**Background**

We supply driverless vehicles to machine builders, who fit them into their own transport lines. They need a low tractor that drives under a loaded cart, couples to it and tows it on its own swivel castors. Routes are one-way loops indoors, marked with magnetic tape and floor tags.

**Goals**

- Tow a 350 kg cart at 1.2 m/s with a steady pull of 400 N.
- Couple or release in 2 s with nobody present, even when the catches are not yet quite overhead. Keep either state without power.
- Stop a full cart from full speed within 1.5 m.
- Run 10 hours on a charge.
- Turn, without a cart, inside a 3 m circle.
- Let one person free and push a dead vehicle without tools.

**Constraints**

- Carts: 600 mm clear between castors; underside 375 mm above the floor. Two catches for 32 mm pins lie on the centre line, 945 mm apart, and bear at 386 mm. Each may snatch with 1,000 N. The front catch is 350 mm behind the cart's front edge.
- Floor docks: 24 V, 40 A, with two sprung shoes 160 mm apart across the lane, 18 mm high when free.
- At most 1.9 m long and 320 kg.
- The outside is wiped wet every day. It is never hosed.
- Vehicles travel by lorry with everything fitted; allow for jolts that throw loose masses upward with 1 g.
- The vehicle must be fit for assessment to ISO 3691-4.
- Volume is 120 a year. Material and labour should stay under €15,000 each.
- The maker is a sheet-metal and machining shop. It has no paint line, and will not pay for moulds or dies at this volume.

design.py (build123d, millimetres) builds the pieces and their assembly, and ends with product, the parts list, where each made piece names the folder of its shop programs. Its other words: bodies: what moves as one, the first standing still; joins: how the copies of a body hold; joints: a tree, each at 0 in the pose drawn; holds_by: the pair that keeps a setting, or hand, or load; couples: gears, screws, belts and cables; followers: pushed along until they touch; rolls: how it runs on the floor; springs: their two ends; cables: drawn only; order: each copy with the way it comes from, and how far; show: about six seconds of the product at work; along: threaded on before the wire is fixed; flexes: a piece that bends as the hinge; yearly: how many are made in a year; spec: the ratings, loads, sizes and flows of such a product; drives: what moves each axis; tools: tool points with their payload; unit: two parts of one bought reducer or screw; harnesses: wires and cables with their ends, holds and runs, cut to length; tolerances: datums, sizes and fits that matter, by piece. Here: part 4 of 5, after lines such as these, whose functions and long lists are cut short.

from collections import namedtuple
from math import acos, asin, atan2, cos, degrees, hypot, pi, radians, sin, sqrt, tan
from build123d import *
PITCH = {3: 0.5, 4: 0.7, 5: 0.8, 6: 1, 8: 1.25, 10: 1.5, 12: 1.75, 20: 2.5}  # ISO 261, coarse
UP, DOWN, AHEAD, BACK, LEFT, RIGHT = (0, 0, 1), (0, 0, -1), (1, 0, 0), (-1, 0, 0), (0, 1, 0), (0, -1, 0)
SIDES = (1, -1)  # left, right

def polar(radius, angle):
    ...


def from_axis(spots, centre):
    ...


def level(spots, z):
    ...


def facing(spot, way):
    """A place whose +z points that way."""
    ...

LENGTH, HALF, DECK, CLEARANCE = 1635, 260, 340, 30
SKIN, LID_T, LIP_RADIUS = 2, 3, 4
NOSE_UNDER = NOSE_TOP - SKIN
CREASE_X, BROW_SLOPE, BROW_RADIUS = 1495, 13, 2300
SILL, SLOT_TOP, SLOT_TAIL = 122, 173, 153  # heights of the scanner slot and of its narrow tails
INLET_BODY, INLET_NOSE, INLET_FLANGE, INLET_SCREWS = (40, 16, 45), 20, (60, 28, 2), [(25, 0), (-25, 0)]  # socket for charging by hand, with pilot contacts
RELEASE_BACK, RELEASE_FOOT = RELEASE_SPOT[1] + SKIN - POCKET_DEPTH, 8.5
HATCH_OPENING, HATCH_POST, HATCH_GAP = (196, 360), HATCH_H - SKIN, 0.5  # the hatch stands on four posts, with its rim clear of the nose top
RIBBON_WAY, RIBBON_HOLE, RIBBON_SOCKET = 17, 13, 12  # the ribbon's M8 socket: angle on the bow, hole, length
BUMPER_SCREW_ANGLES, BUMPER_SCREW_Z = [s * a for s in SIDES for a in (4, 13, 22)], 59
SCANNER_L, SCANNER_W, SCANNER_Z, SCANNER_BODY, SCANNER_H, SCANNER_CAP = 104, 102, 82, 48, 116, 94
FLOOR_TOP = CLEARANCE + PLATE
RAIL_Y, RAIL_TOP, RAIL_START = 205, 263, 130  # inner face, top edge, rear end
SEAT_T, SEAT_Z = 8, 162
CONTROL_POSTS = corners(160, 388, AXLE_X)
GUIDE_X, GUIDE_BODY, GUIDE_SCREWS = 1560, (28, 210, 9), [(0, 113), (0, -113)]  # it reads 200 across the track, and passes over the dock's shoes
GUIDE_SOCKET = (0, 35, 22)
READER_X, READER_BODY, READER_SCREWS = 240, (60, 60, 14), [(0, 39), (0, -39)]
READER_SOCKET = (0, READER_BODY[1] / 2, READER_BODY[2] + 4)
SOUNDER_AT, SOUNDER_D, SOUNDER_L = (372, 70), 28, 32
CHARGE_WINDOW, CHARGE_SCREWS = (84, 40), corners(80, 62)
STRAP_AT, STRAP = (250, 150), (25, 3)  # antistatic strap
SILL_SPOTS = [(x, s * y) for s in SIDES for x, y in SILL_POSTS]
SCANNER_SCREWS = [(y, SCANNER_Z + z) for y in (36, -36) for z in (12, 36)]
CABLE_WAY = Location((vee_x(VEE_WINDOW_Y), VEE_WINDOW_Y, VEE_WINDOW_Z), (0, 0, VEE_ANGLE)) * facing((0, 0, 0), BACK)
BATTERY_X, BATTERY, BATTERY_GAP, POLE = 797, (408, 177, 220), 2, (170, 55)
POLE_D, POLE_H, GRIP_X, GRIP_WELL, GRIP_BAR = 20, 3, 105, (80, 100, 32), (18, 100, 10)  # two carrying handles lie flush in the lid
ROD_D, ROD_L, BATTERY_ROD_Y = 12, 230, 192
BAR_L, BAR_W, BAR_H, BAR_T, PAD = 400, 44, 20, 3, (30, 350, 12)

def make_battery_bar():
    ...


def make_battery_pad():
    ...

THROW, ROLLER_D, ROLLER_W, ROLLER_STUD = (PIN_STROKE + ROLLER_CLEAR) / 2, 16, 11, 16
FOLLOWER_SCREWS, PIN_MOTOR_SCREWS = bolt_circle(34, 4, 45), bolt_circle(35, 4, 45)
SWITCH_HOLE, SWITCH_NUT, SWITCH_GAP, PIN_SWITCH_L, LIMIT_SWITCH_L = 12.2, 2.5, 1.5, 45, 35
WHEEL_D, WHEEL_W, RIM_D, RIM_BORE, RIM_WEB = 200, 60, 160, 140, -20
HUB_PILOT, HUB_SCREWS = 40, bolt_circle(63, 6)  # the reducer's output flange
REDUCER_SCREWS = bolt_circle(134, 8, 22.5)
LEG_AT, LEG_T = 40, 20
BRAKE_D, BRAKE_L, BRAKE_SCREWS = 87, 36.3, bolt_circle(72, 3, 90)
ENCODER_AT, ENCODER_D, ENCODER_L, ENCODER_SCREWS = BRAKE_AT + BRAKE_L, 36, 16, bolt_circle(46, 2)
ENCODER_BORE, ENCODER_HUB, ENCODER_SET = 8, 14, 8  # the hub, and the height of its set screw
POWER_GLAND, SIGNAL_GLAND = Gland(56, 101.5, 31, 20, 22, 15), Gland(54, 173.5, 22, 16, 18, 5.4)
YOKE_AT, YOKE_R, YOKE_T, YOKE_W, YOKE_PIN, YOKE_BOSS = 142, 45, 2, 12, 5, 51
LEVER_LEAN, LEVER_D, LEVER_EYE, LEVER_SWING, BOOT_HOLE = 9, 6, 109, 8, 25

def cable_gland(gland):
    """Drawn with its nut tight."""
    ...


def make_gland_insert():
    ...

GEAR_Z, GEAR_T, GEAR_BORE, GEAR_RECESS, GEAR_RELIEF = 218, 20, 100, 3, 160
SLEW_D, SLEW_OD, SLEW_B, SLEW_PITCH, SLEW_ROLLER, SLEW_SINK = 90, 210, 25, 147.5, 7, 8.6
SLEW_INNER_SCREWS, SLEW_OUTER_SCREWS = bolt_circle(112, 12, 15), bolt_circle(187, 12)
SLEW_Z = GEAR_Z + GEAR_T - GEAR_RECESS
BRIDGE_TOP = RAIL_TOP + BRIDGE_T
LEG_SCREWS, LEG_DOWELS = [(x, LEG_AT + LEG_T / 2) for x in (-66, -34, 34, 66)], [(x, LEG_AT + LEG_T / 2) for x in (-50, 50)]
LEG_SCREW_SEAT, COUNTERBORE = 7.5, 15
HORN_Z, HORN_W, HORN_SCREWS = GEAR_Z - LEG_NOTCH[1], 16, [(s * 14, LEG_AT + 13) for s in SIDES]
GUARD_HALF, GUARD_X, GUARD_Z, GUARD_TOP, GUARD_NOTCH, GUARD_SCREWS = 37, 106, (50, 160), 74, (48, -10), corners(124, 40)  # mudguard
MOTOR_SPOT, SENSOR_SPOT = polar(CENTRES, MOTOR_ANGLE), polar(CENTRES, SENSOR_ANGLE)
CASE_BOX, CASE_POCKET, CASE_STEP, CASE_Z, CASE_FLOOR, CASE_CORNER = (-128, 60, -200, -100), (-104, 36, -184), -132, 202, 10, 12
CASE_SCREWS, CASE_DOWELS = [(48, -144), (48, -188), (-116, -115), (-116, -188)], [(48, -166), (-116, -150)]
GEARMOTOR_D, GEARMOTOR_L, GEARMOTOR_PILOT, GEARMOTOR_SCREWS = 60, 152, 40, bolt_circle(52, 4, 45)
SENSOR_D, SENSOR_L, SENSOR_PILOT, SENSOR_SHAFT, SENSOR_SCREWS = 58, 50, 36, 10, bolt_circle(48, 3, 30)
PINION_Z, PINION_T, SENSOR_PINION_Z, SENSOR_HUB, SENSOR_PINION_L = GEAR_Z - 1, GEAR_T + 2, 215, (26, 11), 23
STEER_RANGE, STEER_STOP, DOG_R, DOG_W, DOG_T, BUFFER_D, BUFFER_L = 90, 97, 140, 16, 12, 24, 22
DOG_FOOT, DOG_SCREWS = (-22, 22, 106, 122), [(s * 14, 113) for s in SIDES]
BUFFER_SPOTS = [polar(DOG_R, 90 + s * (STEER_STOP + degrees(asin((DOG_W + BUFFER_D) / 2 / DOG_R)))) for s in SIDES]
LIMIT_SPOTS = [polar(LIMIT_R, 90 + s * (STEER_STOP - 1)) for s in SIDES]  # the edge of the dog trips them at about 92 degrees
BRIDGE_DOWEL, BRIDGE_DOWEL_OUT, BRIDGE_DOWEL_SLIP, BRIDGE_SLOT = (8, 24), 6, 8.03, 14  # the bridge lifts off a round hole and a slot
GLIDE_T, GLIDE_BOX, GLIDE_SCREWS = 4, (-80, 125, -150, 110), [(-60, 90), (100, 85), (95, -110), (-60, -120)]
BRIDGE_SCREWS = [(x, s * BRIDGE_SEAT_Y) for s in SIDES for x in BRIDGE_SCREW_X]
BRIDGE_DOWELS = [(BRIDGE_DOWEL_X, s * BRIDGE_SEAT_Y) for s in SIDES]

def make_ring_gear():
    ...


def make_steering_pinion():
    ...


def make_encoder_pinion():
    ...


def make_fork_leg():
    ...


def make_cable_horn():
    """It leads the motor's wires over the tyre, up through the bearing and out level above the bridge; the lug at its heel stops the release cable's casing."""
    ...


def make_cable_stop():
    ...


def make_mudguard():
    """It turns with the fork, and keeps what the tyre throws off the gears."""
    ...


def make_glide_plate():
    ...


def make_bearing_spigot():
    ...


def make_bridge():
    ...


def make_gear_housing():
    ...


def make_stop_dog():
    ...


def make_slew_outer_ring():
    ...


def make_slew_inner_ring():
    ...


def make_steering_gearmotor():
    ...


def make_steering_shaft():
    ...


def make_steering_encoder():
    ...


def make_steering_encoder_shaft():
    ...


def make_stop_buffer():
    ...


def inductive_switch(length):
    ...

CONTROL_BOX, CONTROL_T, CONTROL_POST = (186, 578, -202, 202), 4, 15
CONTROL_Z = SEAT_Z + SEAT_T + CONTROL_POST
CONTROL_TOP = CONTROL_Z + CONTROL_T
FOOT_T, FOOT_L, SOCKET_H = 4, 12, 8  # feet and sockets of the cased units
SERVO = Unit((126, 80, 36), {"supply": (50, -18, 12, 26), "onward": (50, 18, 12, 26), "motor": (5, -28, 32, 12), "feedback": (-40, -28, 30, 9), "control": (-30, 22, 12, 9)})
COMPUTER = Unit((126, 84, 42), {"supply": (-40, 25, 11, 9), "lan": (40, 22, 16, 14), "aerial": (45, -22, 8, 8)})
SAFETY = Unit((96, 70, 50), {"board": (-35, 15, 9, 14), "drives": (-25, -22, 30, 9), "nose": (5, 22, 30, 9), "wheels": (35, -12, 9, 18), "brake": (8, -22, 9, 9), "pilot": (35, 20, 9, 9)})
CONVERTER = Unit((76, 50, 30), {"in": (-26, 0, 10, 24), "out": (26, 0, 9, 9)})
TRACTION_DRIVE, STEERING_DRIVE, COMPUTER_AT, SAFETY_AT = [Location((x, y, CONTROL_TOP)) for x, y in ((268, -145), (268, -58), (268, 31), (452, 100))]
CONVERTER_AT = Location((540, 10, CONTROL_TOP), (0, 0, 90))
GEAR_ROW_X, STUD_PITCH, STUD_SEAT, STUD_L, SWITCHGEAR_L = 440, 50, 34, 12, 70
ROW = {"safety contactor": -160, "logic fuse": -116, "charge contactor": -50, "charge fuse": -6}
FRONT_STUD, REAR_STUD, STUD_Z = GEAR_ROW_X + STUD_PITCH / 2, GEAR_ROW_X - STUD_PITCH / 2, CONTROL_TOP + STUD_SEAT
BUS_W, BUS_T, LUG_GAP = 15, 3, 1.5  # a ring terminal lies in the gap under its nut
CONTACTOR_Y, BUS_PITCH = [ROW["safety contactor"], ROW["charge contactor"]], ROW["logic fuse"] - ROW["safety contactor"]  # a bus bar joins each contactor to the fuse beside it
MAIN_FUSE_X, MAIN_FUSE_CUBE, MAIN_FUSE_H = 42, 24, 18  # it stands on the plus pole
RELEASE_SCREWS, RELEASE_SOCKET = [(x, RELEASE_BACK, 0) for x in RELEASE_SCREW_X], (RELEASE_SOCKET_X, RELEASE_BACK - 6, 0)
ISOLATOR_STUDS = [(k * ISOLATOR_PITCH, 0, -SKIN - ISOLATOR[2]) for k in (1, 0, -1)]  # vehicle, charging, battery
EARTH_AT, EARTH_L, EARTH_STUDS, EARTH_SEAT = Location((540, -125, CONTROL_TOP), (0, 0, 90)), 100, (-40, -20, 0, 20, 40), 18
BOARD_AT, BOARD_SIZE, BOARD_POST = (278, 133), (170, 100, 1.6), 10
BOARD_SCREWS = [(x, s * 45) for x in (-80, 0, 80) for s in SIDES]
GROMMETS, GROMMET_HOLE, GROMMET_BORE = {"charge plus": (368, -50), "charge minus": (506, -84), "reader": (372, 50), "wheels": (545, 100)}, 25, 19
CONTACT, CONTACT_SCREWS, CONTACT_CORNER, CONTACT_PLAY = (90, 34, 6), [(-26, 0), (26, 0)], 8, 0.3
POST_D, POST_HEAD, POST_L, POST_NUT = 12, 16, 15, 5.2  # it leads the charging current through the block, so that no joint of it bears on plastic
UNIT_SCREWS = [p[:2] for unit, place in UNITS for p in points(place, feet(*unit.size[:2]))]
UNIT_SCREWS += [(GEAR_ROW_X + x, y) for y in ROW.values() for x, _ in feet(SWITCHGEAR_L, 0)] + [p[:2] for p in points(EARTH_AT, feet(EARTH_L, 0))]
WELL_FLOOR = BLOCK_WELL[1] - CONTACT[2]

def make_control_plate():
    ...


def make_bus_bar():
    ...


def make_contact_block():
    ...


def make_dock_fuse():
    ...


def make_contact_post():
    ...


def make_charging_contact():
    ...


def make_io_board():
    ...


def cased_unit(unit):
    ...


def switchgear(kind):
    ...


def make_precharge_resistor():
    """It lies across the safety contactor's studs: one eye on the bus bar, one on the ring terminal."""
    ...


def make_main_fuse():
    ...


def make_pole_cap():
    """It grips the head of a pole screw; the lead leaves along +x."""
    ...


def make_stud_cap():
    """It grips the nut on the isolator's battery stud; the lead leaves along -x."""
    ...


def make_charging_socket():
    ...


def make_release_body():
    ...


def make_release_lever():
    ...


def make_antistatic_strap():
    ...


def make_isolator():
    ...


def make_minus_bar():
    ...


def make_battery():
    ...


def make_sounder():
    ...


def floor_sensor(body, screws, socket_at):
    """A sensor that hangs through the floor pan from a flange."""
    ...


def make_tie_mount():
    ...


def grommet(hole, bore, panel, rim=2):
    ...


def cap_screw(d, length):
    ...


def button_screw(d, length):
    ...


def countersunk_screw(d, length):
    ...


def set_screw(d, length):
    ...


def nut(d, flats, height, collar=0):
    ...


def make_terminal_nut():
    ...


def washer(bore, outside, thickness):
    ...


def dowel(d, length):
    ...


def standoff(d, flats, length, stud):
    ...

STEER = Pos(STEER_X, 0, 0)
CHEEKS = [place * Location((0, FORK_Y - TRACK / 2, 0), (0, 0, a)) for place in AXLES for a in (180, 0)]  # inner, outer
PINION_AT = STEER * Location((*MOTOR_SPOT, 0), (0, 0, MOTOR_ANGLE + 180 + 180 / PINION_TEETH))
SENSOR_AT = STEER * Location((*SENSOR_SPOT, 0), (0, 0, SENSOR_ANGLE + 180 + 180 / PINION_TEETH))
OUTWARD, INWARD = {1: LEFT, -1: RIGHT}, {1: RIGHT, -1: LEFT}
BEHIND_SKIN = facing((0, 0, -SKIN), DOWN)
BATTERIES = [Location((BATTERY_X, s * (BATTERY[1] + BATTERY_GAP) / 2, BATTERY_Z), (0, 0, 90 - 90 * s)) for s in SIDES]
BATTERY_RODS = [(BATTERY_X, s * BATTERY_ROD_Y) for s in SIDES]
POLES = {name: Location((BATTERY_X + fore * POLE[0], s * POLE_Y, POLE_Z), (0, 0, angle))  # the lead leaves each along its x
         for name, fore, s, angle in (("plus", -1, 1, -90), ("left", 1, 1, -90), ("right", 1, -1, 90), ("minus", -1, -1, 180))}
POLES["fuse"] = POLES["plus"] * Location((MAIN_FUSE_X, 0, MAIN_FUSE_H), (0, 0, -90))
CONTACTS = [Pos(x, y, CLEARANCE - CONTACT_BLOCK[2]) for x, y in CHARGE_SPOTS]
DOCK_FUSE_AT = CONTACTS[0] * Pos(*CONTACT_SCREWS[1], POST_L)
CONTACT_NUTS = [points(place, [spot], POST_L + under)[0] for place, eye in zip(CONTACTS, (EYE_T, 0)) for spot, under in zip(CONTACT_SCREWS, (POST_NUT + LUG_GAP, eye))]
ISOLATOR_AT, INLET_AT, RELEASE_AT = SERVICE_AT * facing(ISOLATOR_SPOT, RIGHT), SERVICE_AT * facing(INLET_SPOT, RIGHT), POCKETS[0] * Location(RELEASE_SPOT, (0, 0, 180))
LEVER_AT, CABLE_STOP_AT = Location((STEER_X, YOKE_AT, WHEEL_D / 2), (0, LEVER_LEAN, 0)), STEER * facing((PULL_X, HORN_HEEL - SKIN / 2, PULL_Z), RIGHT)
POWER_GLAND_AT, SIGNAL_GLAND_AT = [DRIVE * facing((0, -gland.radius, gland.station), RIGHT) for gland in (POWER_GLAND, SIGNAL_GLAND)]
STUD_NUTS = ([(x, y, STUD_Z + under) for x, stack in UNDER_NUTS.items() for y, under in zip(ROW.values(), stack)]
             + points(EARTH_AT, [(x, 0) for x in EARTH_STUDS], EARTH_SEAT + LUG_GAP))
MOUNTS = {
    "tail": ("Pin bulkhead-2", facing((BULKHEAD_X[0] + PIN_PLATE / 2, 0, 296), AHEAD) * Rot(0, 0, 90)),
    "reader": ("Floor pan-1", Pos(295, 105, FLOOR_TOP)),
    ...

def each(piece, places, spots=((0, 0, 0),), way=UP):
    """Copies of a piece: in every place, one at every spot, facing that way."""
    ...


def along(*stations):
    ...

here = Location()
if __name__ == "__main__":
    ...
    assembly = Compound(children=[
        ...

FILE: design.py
        POWER_GLAND_AT * make_gland_insert(),  # Gland insert-1
        SIGNAL_GLAND_AT * cable_gland(SIGNAL_GLAND),  # Signal gland-1

        STEER * Pos(0, 0, WHEEL_D / 2) * make_fork_leg(),  # Fork leg-1
        STEER * make_cable_horn(),  # Cable horn-1
        *each(button_screw(4, 8), STEER, level(HORN_SCREWS, HORN_Z + SKIN)),  # Horn screw
        STEER * Pos(0, 0, GEAR_Z) * make_ring_gear(),  # Ring gear-1
        CABLE_STOP_AT * make_cable_stop(),  # Cable stop-1
        CABLE_STOP_AT * BEHIND_SKIN * nut(5, 8, 4.7),  # Cable stop nut-1
        STEER * make_mudguard(),  # Mudguard-1
        *each(button_screw(5, 10), STEER, level(GUARD_SCREWS, GEAR_Z - SKIN), DOWN),  # Mudguard screw
        *each(cap_screw(8, 25), STEER, level(LEG_SCREWS, GEAR_Z + LEG_SCREW_SEAT)),  # Leg screw
        *each(dowel(6, 20), STEER, level(LEG_DOWELS, GEAR_Z - 10) + level(CASE_DOWELS, RAIL_TOP - 10)),  # Dowel
        STEER * Pos(0, 0, GEAR_Z + GEAR_T) * make_stop_dog(),  # Stop dog-1
        *each(cap_screw(6, 25), STEER, level(DOG_SCREWS, GEAR_Z + GEAR_T + DOG_T)),  # Dog screw
        STEER * Pos(0, 0, SLEW_Z) * make_slew_outer_ring(),  # Steering bearing outer ring-1
        STEER * Pos(0, 0, SLEW_Z) * make_slew_inner_ring(),  # Steering bearing inner ring-1
        *each(cap_screw(8, 30), STEER, level(SLEW_OUTER_SCREWS, SLEW_Z + SLEW_B - SLEW_SINK)),  # Outer ring screw
        STEER * Pos(0, 0, SLEW_Z + SLEW_B) * make_bearing_spigot(),  # Bearing spigot-1
        STEER * Pos(0, 0, RAIL_TOP) * make_bridge(),  # Bridge-1
        *each(countersunk_screw(8, 30), STEER, level(SLEW_INNER_SCREWS, BRIDGE_TOP)),  # Inner ring screw
        *each(cap_screw(10, 30), STEER, level(BRIDGE_SCREWS, BRIDGE_TOP)),  # Bridge screw
        *each(dowel(*BRIDGE_DOWEL), STEER, level(BRIDGE_DOWELS, RAIL_TOP + BRIDGE_DOWEL_OUT - BRIDGE_DOWEL[1])),  # Bridge dowel
        STEER * Pos(0, 0, BRIDGE_TOP) * make_glide_plate(),  # Glide plate-1
        *each(countersunk_screw(4, 12), STEER, level(GLIDE_SCREWS, BRIDGE_TOP + GLIDE_T)),  # Glide plate screw
        STEER * Pos(0, 0, CASE_Z) * make_gear_housing(),  # Gear housing-1
        *each(countersunk_screw(8, 25), STEER, level(CASE_SCREWS, BRIDGE_TOP)),  # Gear housing screw
        STEER * Pos(*MOTOR_SPOT, CASE_Z) * make_steering_gearmotor(),  # Steering gearmotor-1
        PINION_AT * Pos(0, 0, CASE_Z) * make_steering_shaft(),  # Steering gearmotor shaft-1
        *each(button_screw(5, 16), STEER * Pos(*MOTOR_SPOT), level(GEARMOTOR_SCREWS, CASE_Z + CASE_FLOOR)),  # Steering gearmotor screw
        PINION_AT * Pos(0, 0, PINION_Z) * make_steering_pinion(),  # Steering pinion-1
        PINION_AT * Pos(0, 0, PINION_Z + PINION_T) * washer(5.3, 25, 1.5),  # Pinion washer-1
        PINION_AT * Pos(0, 0, PINION_Z + PINION_T + 1.5) * cap_screw(5, 12),  # Pinion screw-1
        STEER * Pos(*SENSOR_SPOT, CASE_Z) * make_steering_encoder(),  # Steering encoder-1
        SENSOR_AT * Pos(0, 0, CASE_Z) * make_steering_encoder_shaft(),  # Steering encoder shaft-1
        *each(button_screw(4, 16), STEER * Pos(*SENSOR_SPOT), level(SENSOR_SCREWS, CASE_Z + CASE_FLOOR)),  # Steering encoder screw
        SENSOR_AT * Pos(0, 0, SENSOR_PINION_Z) * make_encoder_pinion(),  # Encoder pinion-1
        SENSOR_AT * facing((SENSOR_SHAFT / 2 - 1 + 8, 0, SENSOR_PINION_Z + SENSOR_HUB[1] / 2), AHEAD) * set_screw(5, 8),  # Pinion set screw-1
        *each(make_stop_buffer(), STEER, level(BUFFER_SPOTS, RAIL_TOP - BUFFER_L)),  # Stop buffer
        *each(cap_screw(8, 35), STEER, level(BUFFER_SPOTS, RAIL_TOP - BUFFER_L), DOWN),  # Buffer screw
        *each(inductive_switch(LIMIT_SWITCH_L), STEER, level(LIMIT_SPOTS, GEAR_Z + GEAR_T + DOG_T + SWITCH_GAP)),  # Limit switch
        *each(nut(12, 15, SWITCH_NUT), STEER, level(LIMIT_SPOTS, BRIDGE_TOP) + level(LIMIT_SPOTS, RAIL_TOP - SWITCH_NUT)),  # Switch nut

        *each(make_battery(), BATTERIES),  # Battery
        POLES["plus"] * make_main_fuse(),  # Main fuse-1
        *each(cap_screw(8, 16), list(POLES.values()), along(LUG_GAP)),  # Pole screw
        *each(make_pole_cap(), list(POLES.values())),  # Pole cap
        Pos(BATTERY_X, 0, FLOOR_TOP + ROD_L - PAD[2]) * make_battery_pad(),  # Battery pad-1
        Pos(BATTERY_X, 0, FLOOR_TOP + ROD_L) * make_battery_bar(),  # Battery bar-1
        *each(cap_screw(6, 16), here, level(BATTERY_RODS, CLEARANCE), DOWN),  # Rod screw
        *each(cap_screw(6, 16), here, level(BATTERY_RODS, FLOOR_TOP + ROD_L + BAR_T)),  # Rod screw
        *each(make_contact_block(), CONTACTS),  # Contact block
        *each(washer(5.3, 15, 1), CONTACTS, level(CHARGE_SCREWS, WELL_FLOOR), DOWN),  # Contact block washer
        *each(button_screw(5, 12), CONTACTS, level(CHARGE_SCREWS, WELL_FLOOR - 1), DOWN),  # Contact block screw
        *each(make_charging_contact(), CONTACTS, along(-CONTACT[2])),  # Charging contact
        *each(countersunk_screw(6, 35), CONTACTS, level(CONTACT_SCREWS, -CONTACT[2]), DOWN),  # Contact screw
        *each(make_contact_post(), CONTACTS, level(CONTACT_SCREWS, 0)),  # Contact post
        *each(nut(6, 10, POST_NUT), CONTACTS, level(CONTACT_SCREWS[:1], POST_L)),  # Post nut
        DOCK_FUSE_AT * make_dock_fuse(),  # Dock fuse-1
        *each(make_terminal_nut(), here, CONTACT_NUTS),  # Contact nut
        Pos(*STRAP_AT) * make_antistatic_strap(),  # Antistatic strap-1
        facing((*STRAP_AT, CLEARANCE - STRAP[1]), DOWN) * washer(5.3, 15, 1),  # Strap washer-1
        facing((*STRAP_AT, CLEARANCE - STRAP[1] - 1), DOWN) * button_screw(5, 10),  # Strap screw-1
        Pos(*SOUNDER_AT, CLEARANCE) * make_sounder(),  # Sounder-1
        Pos(*SOUNDER_AT, FLOOR_TOP) * nut(SOUNDER_D, 34, 5),  # Sounder nut-1
        Pos(GUIDE_X, 0, FLOOR_TOP) * floor_sensor(GUIDE_BODY, GUIDE_SCREWS, GUIDE_SOCKET),  # Guide sensor-1

        Pos(READER_X, 0, FLOOR_TOP) * floor_sensor(READER_BODY, READER_SCREWS, READER_SOCKET),  # Tag reader-1
        *each(button_screw(4, 10), here, level(from_axis(GUIDE_SCREWS, (GUIDE_X, 0)) + from_axis(READER_SCREWS, (READER_X, 0)), FLOOR_TOP + FOOT_T)),  # Sensor screw
        *each(standoff(6, 10, CONTROL_POST, 7), here, level(CONTROL_POSTS, SEAT_Z + SEAT_T)),  # Control post
        Pos(0, 0, CONTROL_Z) * make_control_plate(),  # Control plate-1
        *each(button_screw(6, 10), here, level(CONTROL_POSTS, CONTROL_TOP)),  # Control plate screw
        *each(make_tie_mount(), [place for _, place in MOUNTS.values()]),  # Tie mount
        *each(grommet(GROMMET_HOLE, GROMMET_BORE, CONTROL_T), here, level(GROMMETS.values(), CONTROL_Z)),  # Grommet
        TRACTION_DRIVE * cased_unit(SERVO),  # Servo drive-1
        STEERING_DRIVE * cased_unit(SERVO),  # Steering drive-1
        COMPUTER_AT * cased_unit(COMPUTER),  # Vehicle computer-1
        SAFETY_AT * cased_unit(SAFETY),  # Safety controller-1
        CONVERTER_AT * cased_unit(CONVERTER),  # Logic converter-1
        *each(switchgear("contactor"), here, [(GEAR_ROW_X, y, CONTROL_TOP) for y in CONTACTOR_Y]),  # Contactor
        Pos(GEAR_ROW_X, CONTACTOR_Y[0], STUD_Z) * make_precharge_resistor(),  # Pre-charge resistor-1
        Pos(GEAR_ROW_X, ROW["logic fuse"], CONTROL_TOP) * switchgear("fuse"),  # Logic fuse-1
        ISOLATOR_AT * make_isolator(),  # Isolator-1
        RELEASE_AT * make_release_body(),  # Release body-1
        RELEASE_AT * make_release_lever(),  # Release lever-1
        *each(button_screw(5, 10), RELEASE_AT * Pos(0, -SKIN), RELEASE_SCREWS, RIGHT),  # Release screw
        *each(nut(16, 19, 2.5), ISOLATOR_AT),  # Panel nut
        INLET_AT * make_charging_socket(),  # Charging socket-1
        *each(button_screw(3, 10), INLET_AT, level(INLET_SCREWS, INLET_FLANGE[2])),  # Socket screw
        *each(nut(3, 5.5, 2.4, 1.6), INLET_AT, level(INLET_SCREWS, -SKIN), DOWN),  # Socket nut
        Pos(GEAR_ROW_X, ROW["charge fuse"], CONTROL_TOP) * switchgear("fuse"),  # Charge fuse-1
        EARTH_AT * make_minus_bar(),  # Minus bar-1
        *each(button_screw(4, 10), here, level(UNIT_SCREWS, CONTROL_TOP + FOOT_T)),  # Unit screw
        *each(make_bus_bar(), here, [(FRONT_STUD, y, STUD_Z) for y in CONTACTOR_Y]),  # Bus bar
        *each(make_terminal_nut(), here, STUD_NUTS),  # Terminal nut
        *each(make_terminal_nut(), ISOLATOR_AT * Pos(0, 0, -LUG_GAP), ISOLATOR_STUDS, DOWN),  # Terminal nut
        ISOLATOR_AT * facing(ISOLATOR_STUDS[2], DOWN) * make_stud_cap(),  # Stud cap-1
        *each(standoff(3, 5.5, BOARD_POST, 6), Pos(*BOARD_AT), level(BOARD_SCREWS, CONTROL_TOP)),  # Board post
        Pos(*BOARD_AT, CONTROL_TOP + BOARD_POST) * make_io_board(),  # IO board-1
        *each(cap_screw(3, 8), Pos(*BOARD_AT), level(BOARD_SCREWS, CONTROL_TOP + BOARD_POST + BOARD_SIZE[2])),  # Board screw
    ])


# ---------------------------------------------------------------- Pieces
STAINLESS, TURNED_STAINLESS, STEEL, PLATE_STEEL = "stainless steel 304", "stainless steel 303", "steel C45", "structural steel S355"
ALUMINIUM, SHEET_ALUMINIUM, ACETAL = "aluminium 6061-T6", "aluminium 5052-H32", "acetal (POM)"


def made(names, material, finish):
    return {name: {"folder": name.lower().replace(" ", "_"), "material": material, "finish": finish} for name in names.split(", ")}


def bought(name, material, finish, grams, threads=()):
    return {"bought": name, "material": material, "finish": finish, "grams": grams, **({"threads": list(threads)} if threads else {})}


def thread(male, d, spots, way, length, pitch=None):
    return [{"male": male, "d": d, "pitch": pitch or PITCH[d], "from": list(p), "to": [c + w * length for c, w in zip(p, way)]} for p in spots]


def post(d, flats, length, stud, grams):
    return bought(f"male-female hexagon standoff M{d} x {length} + {stud}, {flats} across flats, steel", "steel", "zinc steel", grams,
                  thread(True, d, along(0), DOWN, stud) + thread(False, d, along(length), DOWN, stud + 1))


REDUCER = "planetary wheel hub gearbox 20:1, size 110, 150 N m, wheel load 5 kN, with output bearings and seal"
TRACTION_MOTOR = "frameless brushless motor 85 x 23, bore 51, 24 V, 2.4 N m, 2400 rpm, 600 W"
BRAKE = "spring-applied brake 4 N m, 24 V, bore 14, 87 x 36.3, with a varistor across its coil, with hand release, tapped for an encoder"
RELEASE = "ratchet hand lever for a Bowden cable, 25 mm pull, with a release button and a position switch"
POWER_SEAL = "brass cable gland M20 x 1.5, low, with a three-hole seal 3 x 5.5 mm, IP68"
MOTOR_ENCODER = "hollow shaft absolute encoder 36 mm, SSI, 12 bit, 5 V, hub 8 with a set screw"
STEERING_MOTOR = "brushless servo gearmotor 24 V 150 W, planetary gearbox 50:1, size 60, with encoder"
STEERING_ENCODER = "absolute multi-turn encoder 58 mm, CANopen, 24 V, shaft 10"
PIN_MOTOR = "planetary gear motor 42 mm, 24 V, 30 rpm, 5 N m, encoder, with suppression capacitors"
WHEEL_ENCODER = "magnetic encoder 102, bore 60, 40960 steps"
SCANNER = "safety laser scanner 24 V 4 W, 102 x 104 x 116"
STOP_BUTTON = "emergency stop button 22 mm, 40 mm head, twist release, 2 NC, with yellow disc"
SOUNDER = "panel piezo sounder 28 mm, 24 V 0.5 W, 95 dB, with 4.8 mm tabs"
TERMINAL_NUT = bought("serrated flange nut M6, class 8, zinc plated, DIN 6923", "steel", "zinc steel", 3.8, thread(False, 6, along(0), UP, 6))
PANEL_THREAD = thread(True, 16, along(0), DOWN, 10, 1)
STUDS = thread(True, 6, [(s * STUD_PITCH / 2, 0, STUD_SEAT) for s in SIDES], UP, STUD_L)
PENNY_WASHER = bought("large or penny washer ISO7093 M5, 15 x 1, zinc steel", "steel", "zinc steel", 1.2)
STANDARD = {
    "ISO4762 M3x8": "Traction encoder screw, Board screw, Shroud screw", "ISO4762 M3x16": "Encoder head screw", "ISO4762 M4x80": "Cover screw", "ISO4762 M4x45": "Brake screw",
    "ISO4762 M4x20": "Shield screw", "ISO4762 M5x12": "Scanner screw, Pinion screw", "ISO4762 M6x16": "Bracket screw, Rod screw", "ISO4762 M6x25": "Dog screw", "ISO4762 M6x35": "Reducer screw",
    "ISO4762 M8x16": "Pole screw", "ISO4762 M8x20": "Fork screw, Rim screw", "ISO4762 M8x25": "Leg screw",
    "ISO4762 M8x30": "Outer ring screw", "ISO4762 M8x35": "Buffer screw", "ISO4762 M10x30": "Bridge screw",
    "ISO7380 M4x6": "Bumper screw", "ISO7380 M4x8": "Horn screw", "ISO7380 M4x10": "Pin gearmotor screw, Sensor screw, Unit screw",
    "ISO7380 M4x16": "Steering encoder screw", "ISO7380 M5x16": "Follower screw, Steering gearmotor screw",
    "ISO7380 M5x10": "Mudguard screw, Strap screw, Release screw", "ISO7380 M5x12": "Contact block screw", "ISO7380 M6x10": "Control plate screw", "ISO7380 M6x12": "Hood screw",
    "ISO10642 M4x12": "Glide plate screw, Gland plate screw", "ISO10642 M6x35": "Contact screw", "ISO10642 M8x25": "Pin housing screw, Gear housing screw", "ISO10642 M8x30": "Inner ring screw",
    "ISO4026 M3x3": "Encoder set screw", "ISO4026 M4x8": "Ring set screw", "ISO4026 M5x8": "Crank set screw, Pinion set screw",
    "ISO10511 M3": "Port nut, Socket nut", "ISO10511 M4": "Display nut", "ISO7040 M5": "Hatch post nut", "ISO7040 M20": "Axle nut",
    "ISO4032 M6": "Roller nut", "ISO4032 M5": "Cable stop nut", "ISO7089 M24": "Axle washer",
    "ISO2338 6x20": "Dowel", "ISO2338 8x24": "Bridge dowel",
    "BEARING 6205": "Wheel bearing outer ring, Wheel bearing inner ring", "BEARING 6003": "Motor bearing outer ring, Motor bearing inner ring",
}
PIECES = {
    **made("Floor pan, Rail, Bulkhead, Pin bulkhead, Nose bulkhead, Wheel seat, Bridge seat, Battery tray, Lifting lug, Lid ledge, Side wall, Tail band, Lower nose band, Slot sill, "
           "Side pocket, Switch pocket, Pocket floor, Lid, Upper nose band, Hood floor, Brow, Nose top, Hatch top, Hatch rim, Fork cheek, Follower plate, Pin bracket, Crank, "
           "Cable horn, Battery bar, Bridge, Stop dog, Service wall, Release pocket, Pocket plate, Left wheel box, Right wheel box, Mudguard, Bumper rail", STAINLESS, "brushed stainless steel"),
    **made("Tow pin, Spring rod, Tie rod, Rear axle, Inner spacer, Bearing spacer, Outer spacer", TURNED_STAINLESS, "stainless steel"),
    **made("Rear hub, Drive rim, Bearing spigot, End shield", STEEL, "zinc steel"),
    **made("Ring gear, Steering pinion, Encoder pinion, Rotor shaft", "alloy steel 42CrMo4", "blackened steel"),
    **made("Fork leg", PLATE_STEEL, "zinc steel"),
    **made("Pin housing, Motor housing, Gland plate, Brake cover, Gear housing", ALUMINIUM, "aluminium"),
    **made("Control plate, Lamp plate", SHEET_ALUMINIUM, "aluminium"),
    **made("Pin bush, Contact block, Glide plate", ACETAL, "black plastic"),
    **made("Encoder shroud", "PETG", "black plastic"),
    **made("Bus bar, Charging contact", "copper", "copper"),
    **made("Contact post", "brass C360", "brass"),
    **made("Bumper, Lid seal, Display gasket, Battery pad", "foam", "black rubber"),
    **made("Pin spring", "spring steel", "steel"),
    **made("IO board", "FR4", "green"),
    **made("Pin buffer", "rubber NBR", "black rubber"),
    **{name: {"bought": size} for size, names in STANDARD.items() for name in names.split(", ")},
    "Lid screw": {"bought": "ISO7380 M8x16", "material": STAINLESS, "finish": "stainless steel"},  # all screws that are wiped wet are stainless
    "Hatch screw": {"bought": "ISO7380 M5x10", "material": STAINLESS, "finish": "stainless steel"},
    "Lug plug": {"bought": "ISO4026 M12x12", "material": STAINLESS, "finish": "stainless steel"},
    "Port screw": {"bought": "ISO7380 M3x10", "material": STAINLESS, "finish": "stainless steel"},
    "Socket screw": {"bought": "ISO7380 M3x10", "material": STAINLESS, "finish": "stainless steel"},
    "Sill screw": {"bought": "ISO7380 M6x10", "material": STAINLESS, "finish": "stainless steel"},
    "Post nut": {"bought": "ISO4032 M6", "material": "brass", "finish": "brass"},
    "Key": bought("parallel key DIN6885 A 5 x 5 x 16, steel C45", STEEL, "bright steel", 2.9),
    "Crank key": bought("parallel key DIN6885 A 3 x 3 x 14, steel C45", STEEL, "bright steel", 0.9),
    "Wave washer": {**bought("wave spring washer for bearing 6202, 34.6 x 29 x 0.4, 60 N", "spring steel", "bright steel", 0.9), "flexible": True},  # 6003 has the same outside
    "Contact block washer": PENNY_WASHER,
    "Strap washer": PENNY_WASHER,
    "Display shim": bought("shim ring 4 x 8 x 1, steel, DIN 988", "steel", "steel", 0.3),
    "Spring rod circlip": {**bought("circlip DIN 471 15 x 1, spring steel", "spring steel", "blackened steel", 0.7), "flexible": True},
    "Support washer": bought("support washer 15 x 21 x 1.5, hardened steel, DIN 988", "steel", "blackened steel", 2),
    "Terminal nut": TERMINAL_NUT,
    "Contact nut": TERMINAL_NUT,
    "Fork nut": bought("hexagon weld nut M8, DIN 929, stainless A2", STAINLESS, "stainless steel", 5.3, thread(False, 8, along(-0.9), UP, 6.5)),
    "Pinion washer": bought("large or penny washer M5, 25 x 1.5, zinc steel", "steel", "zinc steel", 5.5),
    "Panel nut": bought("hex lock nut M16x1, 19 across flats, 2.5 high", "brass", "nickel", 2.4, thread(False, 16, along(0), UP, 2.5, 1)),
    "Switch nut": bought("hex lock nut M12x1, 15 across flats, 2.5 high", "brass", "nickel", 1.7, thread(False, 12, along(0), UP, 2.5, 1)),
    "Display stud": bought("weld stud M4 x 12, ISO 13918 PT, stainless A2", STAINLESS, "stainless steel", 1.1, thread(True, 4, along(2), UP, 10)),
    "Hood post": post(6, 10, NOSE_UNDER - BRIDGE_TOP, 10, 30),
    "Hatch post": post(5, 8, HATCH_POST, 10, 7),
    "Control post": post(6, 10, CONTROL_POST, 7, 10),
    "Sill post": post(6, 10, SILL - SKIN - FLOOR_TOP, 8, 57),
    "Board post": post(3, 5.5, BOARD_POST, 6, 2),
    "Tie mount": bought("self-adhesive cable tie mount 19 x 19", "PA6", "white plastic", 1),
    "Grommet": bought("rubber grommet for a 25 mm hole, bore 19, 4 mm panel", "rubber", "black rubber", 3),
    "Nose grommet": bought("rubber grommet for a 35 mm hole, bore 28, 4 mm panel", "rubber", "black rubber", 5),
    "Wheel box grommet": bought("slit rubber grommet for a 16 mm hole and a 4 mm cable, 2 mm panel", "rubber", "black rubber", 1),
    "Edge guard": bought("clip-on edge trim for 5 mm plate, PVC on a steel clip, 116 long", "PVC", "black plastic", 8),
    "Pole cap": bought("rubber cap for an M8 battery terminal", "rubber EPDM", "black rubber", 5),
    "Stud cap": bought("rubber cap for an M6 stud terminal", "rubber EPDM", "black rubber", 3),
    "Antistatic strap": bought("antistatic strap, conductive rubber 25 x 3, with eyelet", "rubber", "black rubber", 10),
    "Lever boot": bought("rubber lever boot for a 25 mm hole and a 6 mm lever", "rubber NBR", "black rubber", 3),
    "Cable stop": bought("Bowden cable adjuster M5 for a 5 mm casing", "brass", "nickel", 4, thread(True, 5, along(0), DOWN, 7)),
    "Release body": bought(RELEASE, "zinc", "zinc", 190, thread(False, 5, RELEASE_SCREWS, LEFT, RELEASE_FOOT)),
    "Release lever": bought(RELEASE, "zinc", "black paint", 95),
    "Drive tyre": bought("cast-on tyre 200 x 60, bore 160, polyurethane 93 Shore A", "polyurethane", "#b5651d plastic", 830),
    "Rear tyre": bought("cast-on tyre 150 x 50, bore 120, polyurethane 93 Shore A", "polyurethane", "#b5651d plastic", 390),
    "Wheel encoder ring": bought(WHEEL_ENCODER + ", ring", "steel", "blackened steel", 520, thread(False, 4, [(38, 0, 14)], BACK, 8)),
    "Wheel encoder head": bought(WHEEL_ENCODER + ", reading head 24 V, M8 socket", "zinc", "zinc", 32),
    "Cam roller": bought("stud-type track roller KR16, 16 x 11, M6", "bearing steel", "steel", 18, thread(True, 6, along(ROLLER_STUD), DOWN, 8)),
    "Pin gearmotor": bought(PIN_MOTOR, "steel", "grey zinc steel", 700, thread(False, 4, level(PIN_MOTOR_SCREWS, 0), DOWN, 8)),
    "Pin gearmotor shaft": bought(PIN_MOTOR, STEEL, "steel", 11),
    "Pin switch": bought("inductive proximity switch M12 x 1, 45 long, 24 V PNP, range 4 mm on all metals, M8 socket", "brass", "nickel", 22,
                         thread(True, 12, along(0), UP, PIN_SWITCH_L - 3, 1)),
    "Limit switch": bought("inductive proximity switch M12 x 1, 35 long, 24 V PNP, range 4 mm", "brass", "nickel", 25, thread(True, 12, along(0), UP, LIMIT_SWITCH_L - 3, 1)),
    "Reducer case": bought(REDUCER, "steel", "dark grey paint", 2700, thread(False, 6, level(REDUCER_SCREWS, LEG_AT), DOWN, 8)),
    "Reducer output": bought(REDUCER, "steel", "steel", 1150, thread(False, 8, level(HUB_SCREWS, RIM_WEB), UP, 14)),
    "Reducer input": bought(REDUCER, "steel", "steel", 80),
    "Traction stator": bought(TRACTION_MOTOR, "laminated steel and copper", "copper", 465),
    "Traction rotor": bought(TRACTION_MOTOR, "steel ring with neodymium magnets", "nickel", 191),
    "Shaft seal": bought("rotary shaft seal 16 x 30 x 7, type A, nbr", "rubber NBR", "black rubber", 5),
    "Brake body": bought(BRAKE, "steel", "zinc steel", 820, thread(False, 3, level(ENCODER_SCREWS, BRAKE_L), DOWN, 8)),
    "Brake disc": bought(BRAKE, "steel hub, aluminium disc with linings", "dark grey paint", 80),
    "Brake yoke": bought(BRAKE, "steel", "zinc steel", 35, thread(False, LEVER_D, along(YOKE_BOSS), DOWN, YOKE_BOSS - YOKE_R)),
    "Brake lever": bought(BRAKE, "steel", "zinc steel", 15, thread(True, LEVER_D, along(YOKE_R + 0.5), UP, 8)),
    "Traction encoder": bought(MOTOR_ENCODER, "PBT", "black plastic", 30),
    "Traction encoder hub": bought(MOTOR_ENCODER, "brass", "brass", 12, thread(False, 3, [(ENCODER_HUB / 2, 0, ENCODER_SET)], BACK, 3)),
    "Power gland": bought(POWER_SEAL, "brass", "nickel", 30, thread(True, 20, along(0), DOWN, 6, 1.5)),
    "Gland insert": bought(POWER_SEAL, "rubber NBR", "black rubber", 1),
    "Signal gland": bought("brass cable gland M16 x 1.5, low, reducing seal, cable 3 to 6 mm, IP68", "brass", "nickel", 24, thread(True, 16, along(0), DOWN, 6, 1.5)),
    "Steering bearing outer ring": bought("bolted crossed roller bearing 90 x 210 x 25, static 76.8 kN", "bearing steel", "ground steel", 3041),
    "Steering bearing inner ring": bought("bolted crossed roller bearing 90 x 210 x 25, static 76.8 kN", "bearing steel", "ground steel", 1859,
                                          thread(False, 8, level(SLEW_INNER_SCREWS, SLEW_B), DOWN, SLEW_B)),
    "Steering gearmotor": bought(STEERING_MOTOR, "steel and aluminium", "black paint", 2200, thread(False, 5, level(GEARMOTOR_SCREWS, 0), DOWN, 10)),
    "Steering gearmotor shaft": bought(STEERING_MOTOR, "steel", "steel", 85, thread(False, 5, along(PINION_Z - CASE_Z + PINION_T - 0.5), DOWN, 13)),
    "Steering encoder": bought(STEERING_ENCODER, "aluminium", "aluminium", 280, thread(False, 4, level(SENSOR_SCREWS, 0), DOWN, 8)),
    "Steering encoder shaft": bought(STEERING_ENCODER, "stainless steel", "steel", 25),
    "Stop buffer": bought("rubber stop buffer 24 x 22, bonded on a steel sleeve for M8", "rubber on steel", "black rubber", 20),
    "Scanner base": bought(SCANNER, "aluminium", "grey paint", 600, thread(False, 5, [(-SCANNER_L / 2, y, z - SCANNER_Z) for y, z in SCANNER_SCREWS], AHEAD, 9)),
    "Safety scanner": bought(SCANNER, "PC", "black plastic", 200),
    "Bumper switch": bought("ribbon safety switch 16 x 6, 570 long, 24 V, with 8k2 end resistor and a rear M8 socket", "TPE", "black rubber", 60),
    "Display": bought("touch display 7 inch, CAN, 24 V 6 W, rear mounting", "aluminium", "dark grey paint", 520),
    "Display glass": bought("touch display 7 inch, CAN, 24 V 6 W, rear mounting", "glass", "#85839a plastic", 55),
    "Service port": bought("RJ45 panel coupler with a metal flap, IP65", "zinc", "nickel", 70),
    "Stop button disc": bought(STOP_BUTTON, "PA6", "yellow plastic", 6),
    "Stop button body": bought(STOP_BUTTON, "PA6", "black plastic", 14, thread(True, 22, along(0), DOWN, 13, 1.5)),
    "Stop button head": bought(STOP_BUTTON, "PA6", "red plastic", 14),
    "Stop button nut": bought(STOP_BUTTON, "PA6", "grey plastic", 3, thread(False, 22, along(0), UP, 6, 1.5)),
    "Stop button contacts": bought(STOP_BUTTON, "PA6", "grey plastic", 28),
    "Push button": bought("stainless push button 16 mm, momentary, 24 V 3 A, with a 2-way socket", "stainless steel", "stainless steel", 18, PANEL_THREAD),
    "Aerial": bought("WLAN aerial 2.4 and 5 GHz, angled, on an M16 bulkhead base with SMA socket", "ABS", "black plastic", 30, PANEL_THREAD),
    "Side lamp": bought("LED signal lamp 16 mm, 24 V 0.5 W, smoked lens, with a 2-way socket", "PC", "black plastic", 8, PANEL_THREAD),
    "Tail lamp": bought("LED signal lamp 16 mm, 24 V 0.5 W, opal lens, with a 2-way socket", "PC", "light grey plastic", 8, PANEL_THREAD),
    "Status lamp": bought("flexible LED strip lamp 110 x 24, 24 V 2 W, self-adhesive, with solder tags", "silicone", "light grey plastic", 10),
    "Battery": bought("AGM lead battery 12 V 120 Ah, 408 x 177 x 220, with carrying handles", "lead in ABS", "dark grey plastic", 35000,
                      thread(False, 8, [(s * POLE[0], POLE[1], BATTERY[2] + POLE_H) for s in SIDES], DOWN, 16)),
    "Guide sensor": bought("magnetic tape guide sensor, sensing width 200, height 10 to 50, CANopen, 24 V 1 W, M12 socket", "PBT", "black plastic", 220),
    "Tag reader": bought("RFID floor tag reader, CANopen, 24 V 2 W, M12 socket", "PBT", "blue plastic", 160),
    "Sounder": bought(SOUNDER, "PA6", "black plastic", 25, thread(True, SOUNDER_D, along(0), UP, 14, 1)),
    "Sounder nut": bought(SOUNDER, "PA6", "black plastic", 2, thread(False, SOUNDER_D, along(0), UP, 5, 1)),
    "Servo drive": bought("servo drive 24 V, 35 A, 90 A peak, CANopen, safe torque off, brake output", "aluminium", "black paint", 520),
    "Steering drive": bought("servo drive 24 V, 10 A, 25 A peak, CANopen, safe torque off", "aluminium", "black paint", 450),
    "Vehicle computer": bought("fanless vehicle computer 24 V 15 W with CAN, Ethernet and WLAN", "aluminium", "dark grey paint", 650),
    "Safety controller": bought("safety controller 24 V 5 W with speed monitor and relay outputs 24 V 6 A, each of two monitored contacts in series", "PC", "yellow plastic", 350),
    "Logic converter": bought("DC-DC converter 18-36 V to 24 V, 150 W", "aluminium", "aluminium", 250),
    "Contactor": bought("DC contactor 100 A, coil 24 V 4 W with suppressor, mirror contact, M6 studs", "PBT", "black plastic", 300, STUDS),
    "Pre-charge resistor": bought("pre-charge resistor 220 ohm 5 W, with M6 eyes", "ceramic", "white plastic", 8),
    "Main fuse": bought("battery terminal fuse 60 A 58 V, breaking 5 kA, on its holder, M8", "PBT and copper", "dark grey plastic", 60,
                        thread(False, 8, [(MAIN_FUSE_X, 0, MAIN_FUSE_H)], DOWN, 16)),
    "Charge fuse": bought("bolt-down fuse 50 A 32 V in its holder, M6 studs", "PBT", "dark grey plastic", 90, STUDS),
    "Dock fuse": bought("stud-mounted fuse 1 A 58 V in its holder, with an M6 eye and a lead", "PBT", "dark grey plastic", 7),
    "Charging socket": bought("battery connector SBS75X, 75 A, with two pilot contacts, in a panel housing with dust cap", "PC", "red plastic", 60),
    "Logic fuse": bought("bolt-down fuse 10 A 32 V in its holder, M6 studs", "PBT", "dark grey plastic", 90, STUDS),
    "Isolator": bought("two-pole battery isolator switch 2 x 100 A 32 V, common input, panel mounting, with key, M6 studs", "PA6", "red plastic", 160,
                       thread(True, 6, ISOLATOR_STUDS, DOWN, STUD_L) + thread(True, 16, along(-SKIN), UP, 10, 1)),
    "Minus bar": bought("insulated busbar 100 A with five M6 studs", "PA6 and brass", "black plastic", 120, thread(True, 6, [(x, 0, EARTH_SEAT) for x in EARTH_STUDS], UP, STUD_L)),
}


# ---------------------------------------------------------------- Bodies, joins and order of assembly
def copies(name, count, lot=1):
    """The names of count copies; lot 2 gives the next as many."""
    return [f"{name}-{(lot - 1) * count + k + 1}" for k in range(count)]


def nth(k, names):
    return [f"{name}-{k}" for name in names.split(", ")]


BOTH = list(zip((1, 2), SIDES))  # copy number and side; for the pin units, front and rear
ENDS = {1: "front", 2: "rear"}
HANDS = {1: "left", 2: "right"}
WALLS, POCKET_WALLS = {1: "Service wall-1", 2: "Side wall-1"}, {1: "Release pocket-1", 2: "Side pocket-1"}
WHEEL_BOXES = nth(1, "Left wheel box, Right wheel box")
ISOLATOR_NUTS = copies("Terminal nut", len(STUD_NUTS + ISOLATOR_STUDS))[len(STUD_NUTS):]
BODIES = {
    "chassis": ["Floor pan-1"],
    "fork": nth(1, "Fork leg, Cable horn, Ring gear, Stop dog, Steering bearing outer ring, Reducer case, Motor housing, Shaft seal, Traction stator, End shield, Brake body, "
                   "Traction encoder, Brake cover, Gland plate, Power gland, Gland insert, Signal gland, Wave washer, Lever boot, Cable stop, Cable stop nut, Mudguard")
            + [c for name, n in (("Horn screw", 2), ("Leg screw", 4), ("Dowel", 2), ("Dog screw", 2), ("Outer ring screw", 12), ("Reducer screw", 8), ("Motor bearing outer ring", 2),
                                 ("Shield screw", 3), ("Gland plate screw", 2), ("Brake screw", 3), ("Traction encoder screw", 2), ("Cover screw", 4), ("Mudguard screw", 4)) for c in copies(name, n)],
    "drive wheel": nth(1, "Drive tyre, Drive rim, Reducer output") + copies("Rim screw", 6),
    "brake lever": nth(1, "Brake yoke, Brake lever"),
    "release lever": ["Release lever-1"],
    "rotor": nth(1, "Rotor shaft, Traction rotor, Reducer input, Brake disc, Traction encoder hub, Encoder set screw") + copies("Key", 2) + copies("Motor bearing inner ring", 2),
    "pinion": nth(1, "Steering gearmotor shaft, Steering pinion, Pinion washer, Pinion screw") + ["Key-3"],
    "encoder pinion": nth(1, "Steering encoder shaft, Encoder pinion, Pinion set screw"),
    **{f"{HANDS[k]} wheel": nth(k, "Rear hub, Rear tyre, Wheel encoder ring, Ring set screw") + copies("Wheel bearing outer ring", 2, k) for k in HANDS},
    **{f"{ENDS[k]} crank": nth(k, "Pin gearmotor shaft, Crank, Crank key, Crank set screw, Cam roller, Roller nut") for k in ENDS},
    **{f"{ENDS[k]} pin": nth(k, "Tow pin, Pin buffer, Follower plate") + copies("Follower screw", 4, k) for k in ENDS},
}

# TIG welds, stitched on the skins; the display studs are stud welded, the fork nuts projection welded.
BULKHEADS = ["Bulkhead-1"] + copies("Pin bulkhead", 2)
WELDS = [("Floor pan-1", c) for c in copies("Rail", 2) + BULKHEADS + WHEEL_BOXES + list(WALLS.values()) + nth(1, "Nose bulkhead, Battery tray, Tail band, Lower nose band")]
WELDS += [(a, b) for k in HANDS for a, others in (
    (f"Rail-{k}", BULKHEADS + nth(k, "Wheel seat, Bridge seat") + ["Nose bulkhead-1"]),
    (WALLS[k], BULKHEADS + nth(k, "Lid ledge, Wheel seat, Pocket floor, Lifting lug") + [f"Lifting lug-{k + 2}", POCKET_WALLS[k], WHEEL_BOXES[k - 1]] + nth(1, "Tail band, Lower nose band")),
    (POCKET_WALLS[k], nth(k, "Pocket floor, Lid ledge")), (f"Hatch rim-{k}", ["Hatch top-1"])) for b in others]
WELDS += [("Switch pocket-1", c) for c in copies("Pocket plate", 2) + [WALLS[1]]] + [(WALLS[1], c) for c in copies("Pocket plate", 2)]
WELDS += [(lug, f"Pin bulkhead-{k}") for k in ENDS for lug in copies("Lifting lug", 2, k)]
WELDS += [(c, f"Fork cheek-{k + 1}") for k in range(len(CHEEKS)) for c in copies("Fork nut", 2, k + 1)]
WELDS += [("Upper nose band-1", c) for c in nth(1, "Hood floor, Brow, Nose top")] + [("Brow-1", "Nose top-1")] + [(c, "Hatch top-1") for c in copies("Display stud", 4)]
PRESSED = [("Shaft seal-1", "Motor housing-1"), ("Stud cap-1", ISOLATOR_NUTS[2]), *zip(copies("Pole cap", len(POLES)), copies("Pole screw", len(POLES)))]
PRESSED += [pair for k in HANDS for pair in (
    nth(k, "Pin bush, Pin housing"), nth(k, "Pin buffer, Tow pin"), nth(k, "Bridge dowel, Bridge seat"), (f"Motor bearing inner ring-{k}", "Rotor shaft-1"),
    (f"Dowel-{k}", "Fork leg-1"), (f"Dowel-{k + 2}", "Gear housing-1"), *[(c, f"Rear hub-{k}") for c in copies("Wheel bearing outer ring", 2, k)])]
GLUED = [nth(1, pair) for pair in ("Traction stator, Motor housing", "Traction rotor, Rotor shaft", "Bumper switch, Bumper rail", "Bumper, Bumper rail", "Motor bearing outer ring, Motor housing",
                                   "Status lamp, Upper nose band", "Battery pad, Battery bar", "Display gasket, Hatch top")] + [nth(k, "Lid seal, Lid ledge") for k in HANDS]
GLUED += [(f"Tie mount-{k + 1}", piece) for k, (piece, _) in enumerate(MOUNTS.values())]
GLUED += [nth(1, "Drive tyre, Drive rim")] + [nth(k, "Rear tyre, Rear hub") for k in HANDS]  # the wheel maker casts each tyre on its primed rim
CLIPPED = [(c, "Bulkhead-1") for c in copies("Edge guard", 2)]
JOINS = [[a, b, how] for how, pairs in (("weld", WELDS), ("press", PRESSED), ("glue", GLUED), ("clamp", CLIPPED)) for a, b in pairs]


def put(names, way=None, travel=60):
    """A step of the order: these copies come in together from that way."""
    return {"put": [names] if isinstance(names, str) else names, **({"from": list(way), "travel": travel} if way else {})}


def guided(names, *moves):
    """A step round corners: the straight moves from its place outward."""
    return {**put(names), "path": moves}


def in_turn(names, way, travel=60):
    return [put(name, way, travel) for name in names]


def group(name, *steps):
    return {"group": name, "steps": list(steps)}


def bearing(name, k):
    return nth(k, f"{name} bearing outer ring, {name} bearing inner ring")


def tie_mounts(*names):
    return [f"Tie mount-{list(MOUNTS).index(name) + 1}" for name in names]


def rear_wheel_steps(k, s):
    out, inboard = OUTWARD[s], INWARD[s]
    return [
        group(f"wheel {k}", put(f"Rear hub-{k}"), put(f"Rear tyre-{k}", out), put(bearing("Wheel", 2 * k), out), put(f"Bearing spacer-{k}", inboard, 80),
              put(bearing("Wheel", 2 * k - 1), inboard), put(f"Wheel encoder ring-{k}", inboard), put(f"Ring set screw-{k}", (s, 0, 0)),
              put(f"Inner spacer-{k}", inboard), put(f"Outer spacer-{k}", out)),
        *[group(f"cheek {n}", put(f"Fork cheek-{n}"), put(copies("Fork nut", 2, n), DOWN, 130)) for n in (2 * k - 1, 2 * k)],
        group(f"wheel unit {k}", put(f"@cheek {2 * k - 1}"), put(f"Encoder shroud-{k}", out), put(copies("Shroud screw", 2, k), out),
              put(f"Wheel encoder head-{k}", AHEAD), put(copies("Encoder head screw", 2, k), out), put(f"@wheel {k}", out, 100), put(f"@cheek {2 * k}", out),
              put(f"Rear axle-{k}", out, 130), *in_turn(nth(k, "Axle washer, Axle nut"), inboard)),
        put(f"@wheel unit {k}", DOWN, 180), put(copies("Fork screw", 4, k), UP, 200),
    ]


def pin_unit_steps(k, s):
    motor_side, free_side = OUTWARD[s], INWARD[s]
    return [
        group(f"pin {k}", put(f"Tow pin-{k}"), put(f"Pin buffer-{k}", UP, 160), put(f"Follower plate-{k}", DOWN), put(copies("Follower screw", 4, k), DOWN)),
        group(f"crank {k}", put(f"Crank-{k}"), put(f"Cam roller-{k}", free_side), put(f"Roller nut-{k}", motor_side)),
        group(f"pin drive {k}", put(f"Pin bracket-{k}"), put(nth(k, "Pin gearmotor, Pin gearmotor shaft"), motor_side), put(copies("Pin gearmotor screw", 4, k), free_side),
              put(f"Crank key-{k}", DOWN, 20), put(f"@crank {k}", free_side), put(f"Crank set screw-{k}", UP, 120),
              *in_turn([copies("Pin switch", 2, k), copies("Switch nut", 2, 2 * k - 1)], motor_side, 150), put(copies("Switch nut", 2, 2 * k), free_side)),
        group(f"spring {k}", put(f"Spring rod-{k}"), put(f"Spring rod circlip-{k}", DOWN, 20), *in_turn(nth(k, "Support washer, Pin spring"), UP, 240)),  # held by the keeper pin
        group(f"pin unit {k}", put(f"Pin housing-{k}"), put(f"Pin bush-{k}", UP, 90), put(f"@pin {k}", DOWN, 100), *in_turn([f"@spring {k}", f"Tie rod-{k}"], DOWN, 240),
              put(f"@pin drive {k}", motor_side, 120), put(copies("Bracket screw", 4, k), motor_side), put(copies("Rod screw", 2, k), DOWN)),
        put(f"@pin unit {k}", UP, 300), put(copies("Pin housing screw", 4, k), (-s, 0, 0), 30),
    ]


BROW_UP = (sin(radians(BROW_SLOPE)), 0, cos(radians(BROW_SLOPE)))
BROW_DOWN = tuple(-c for c in BROW_UP)
ORDER = [  # screws, set screws and roller nuts go in with thread lock, except at lock nuts and terminals
    # the weldment
    put("Floor pan-1"), put(["Battery tray-1"] + WHEEL_BOXES, UP),
    *[step for k, s in BOTH for step in (group(f"rail {k}", put(f"Rail-{k}"), put(f"Wheel seat-{k}", DOWN, 150), put(f"Bridge seat-{k}", OUTWARD[s])), put(f"@rail {k}", UP))],
    put(BULKHEADS, UP, 250), *in_turn(nth(1, "Nose bulkhead, Lower nose band"), AHEAD, 250), put(copies("Lifting lug", 4), UP),
    group("switch pocket", put("Switch pocket-1"), put("Pocket plate-1", DOWN), put("Pocket plate-2", UP)),
    *[step for k, s in BOTH for step in (
        group(f"side {k}", put(WALLS[k]), *in_turn(["@switch pocket"] * (s > 0) + [POCKET_WALLS[k], *nth(k, "Pocket floor, Lid ledge")], INWARD[s])), put(f"@side {k}", OUTWARD[s], 80))],
    put("Tail band-1", BACK, 120), put(copies("Lug plug", 4), UP), put(copies("Bridge dowel", 2) + copies("Edge guard", 2), UP, 100), put(copies("Wheel box grommet", 2), AHEAD, 20),
    # running gear, and what sits low
    *[step for k, s in BOTH for step in rear_wheel_steps(k, s)],
    put("Nose grommet-1", CABLE_WAY.z_axis.direction, 10), *in_turn(nth(1, "Antistatic strap, Strap washer, Strap screw"), DOWN),
    group("bumper", put("Bumper rail-1"), put("Bumper switch-1", (*polar(1, RIBBON_WAY), 0), 120), put("Bumper-1", AHEAD, 120)), put("@bumper", (*polar(1, RIBBON_WAY - 5), 0), 120),
    *[put(f"Bumper screw-{k + 1}", (*polar(-1, a), 0), 20) for k, a in enumerate(BUMPER_SCREW_ANGLES)], put(copies("Sill post", len(SILL_SPOTS)), UP, 150),
    put(nth(1, "Guide sensor, Tag reader"), UP, 330), put(copies("Sensor screw", 4), UP, 330),
    put(tie_mounts("tail", "reader", "charge", "dock", "wall 1", "wall 2"), UP, 320), put("Sounder-1", DOWN), put("Sounder nut-1", UP, 320),
    put(nth(1, "Scanner base, Safety scanner"), UP, 120), put(copies("Scanner screw", 4), BACK, 30),
    *[step for k in HANDS for step in (
        group(f"contact {k}", put(f"Contact block-{k}"), put(f"Charging contact-{k}", DOWN), put(copies("Contact post", 2, k), UP), put(copies("Contact screw", 2, k), DOWN),
              put([f"Post nut-{k}"] + ["Dock fuse-1"] * (k == 1), UP), put(copies("Contact nut", 2, k), UP)),
        *in_turn([f"@contact {k}", copies("Contact block washer", 4, k), copies("Contact block screw", 4, k)], DOWN))],
    *[step for k, s in BOTH for step in (put(f"Tail lamp-{k}", OUTWARD[s]), guided(f"Panel nut-{k + 5}", (0, -80 * s, 0), (0, 0, 80)))],
    guided("Push button-2", (0, 0, 26), (0, 60, 0)), guided("Panel nut-2", (0, 0, -26), (45, 0, 0), (0, 0, 20), (0, -80, 0), (0, 0, 80)),
    put(nth(1, "Release body, Release lever"), LEFT), guided(copies("Release screw", 2), (0, -40, 0), (0, 0, 60)),
    guided("Aerial-1", (0, 0, 10.5), (0, -60, 0)), guided("Panel nut-3", (0, 0, -12), (0, 80, 0), (0, 0, 80)),
    *[step for k, s in BOTH for step in pin_unit_steps(k, s)],
    # the steered drive; the first bearing is bonded into the motor housing and the second floats, the joint faces get flange sealant, and the gears are greased
    group("rotor", put("Rotor shaft-1"), put("Traction rotor-1", LEFT, 120), put(bearing("Motor", 1), RIGHT), put(bearing("Motor", 2), LEFT, 80), put("Key-2", AHEAD)),
    group("gland plate", put("Gland plate-1"), put(nth(1, "Power gland, Gland insert"), UP)),
    group("motor", put("Motor housing-1"), put("Shaft seal-1", LEFT, 80), put("Traction stator-1", LEFT), put("@rotor", LEFT, 110), put("Key-1", AHEAD, 90),
          *in_turn(nth(1, "Wave washer, End shield"), LEFT, 80), put(copies("Shield screw", 3), LEFT, 80), put("@gland plate", UP), put(copies("Gland plate screw", 2), UP),
          put(nth(1, "Brake disc, Brake body, Brake yoke"), LEFT), put(copies("Brake screw", 3), LEFT), put(nth(1, "Traction encoder, Traction encoder hub"), LEFT),
          put(copies("Traction encoder screw", 2), LEFT), put("Encoder set screw-1", AHEAD),
          put("Brake cover-1", LEFT, 70), put(copies("Cover screw", 4), LEFT, 100), put("Signal gland-1", UP), *in_turn(nth(1, "Lever boot, Brake lever"), LEVER_AT.z_axis.direction)),
    group("drive wheel", put("Drive rim-1"), put("Drive tyre-1", RIGHT, 70)),
    group("steering gear", put("Gear housing-1"), put(nth(1, "Steering gearmotor, Steering gearmotor shaft"), DOWN), put(copies("Steering gearmotor screw", 4), UP, 80),
          put(nth(1, "Steering encoder, Steering encoder shaft"), DOWN), put(copies("Steering encoder screw", 3), UP, 80), put("Key-3", PINION_AT.x_axis.direction),
          *in_turn(nth(1, "Steering pinion, Pinion washer, Pinion screw, Encoder pinion"), UP), put("Pinion set screw-1", SENSOR_AT.x_axis.direction)),
    group("horn", put("Cable horn-1"), put("Cable stop-1", RIGHT), put("Cable stop nut-1", LEFT)),
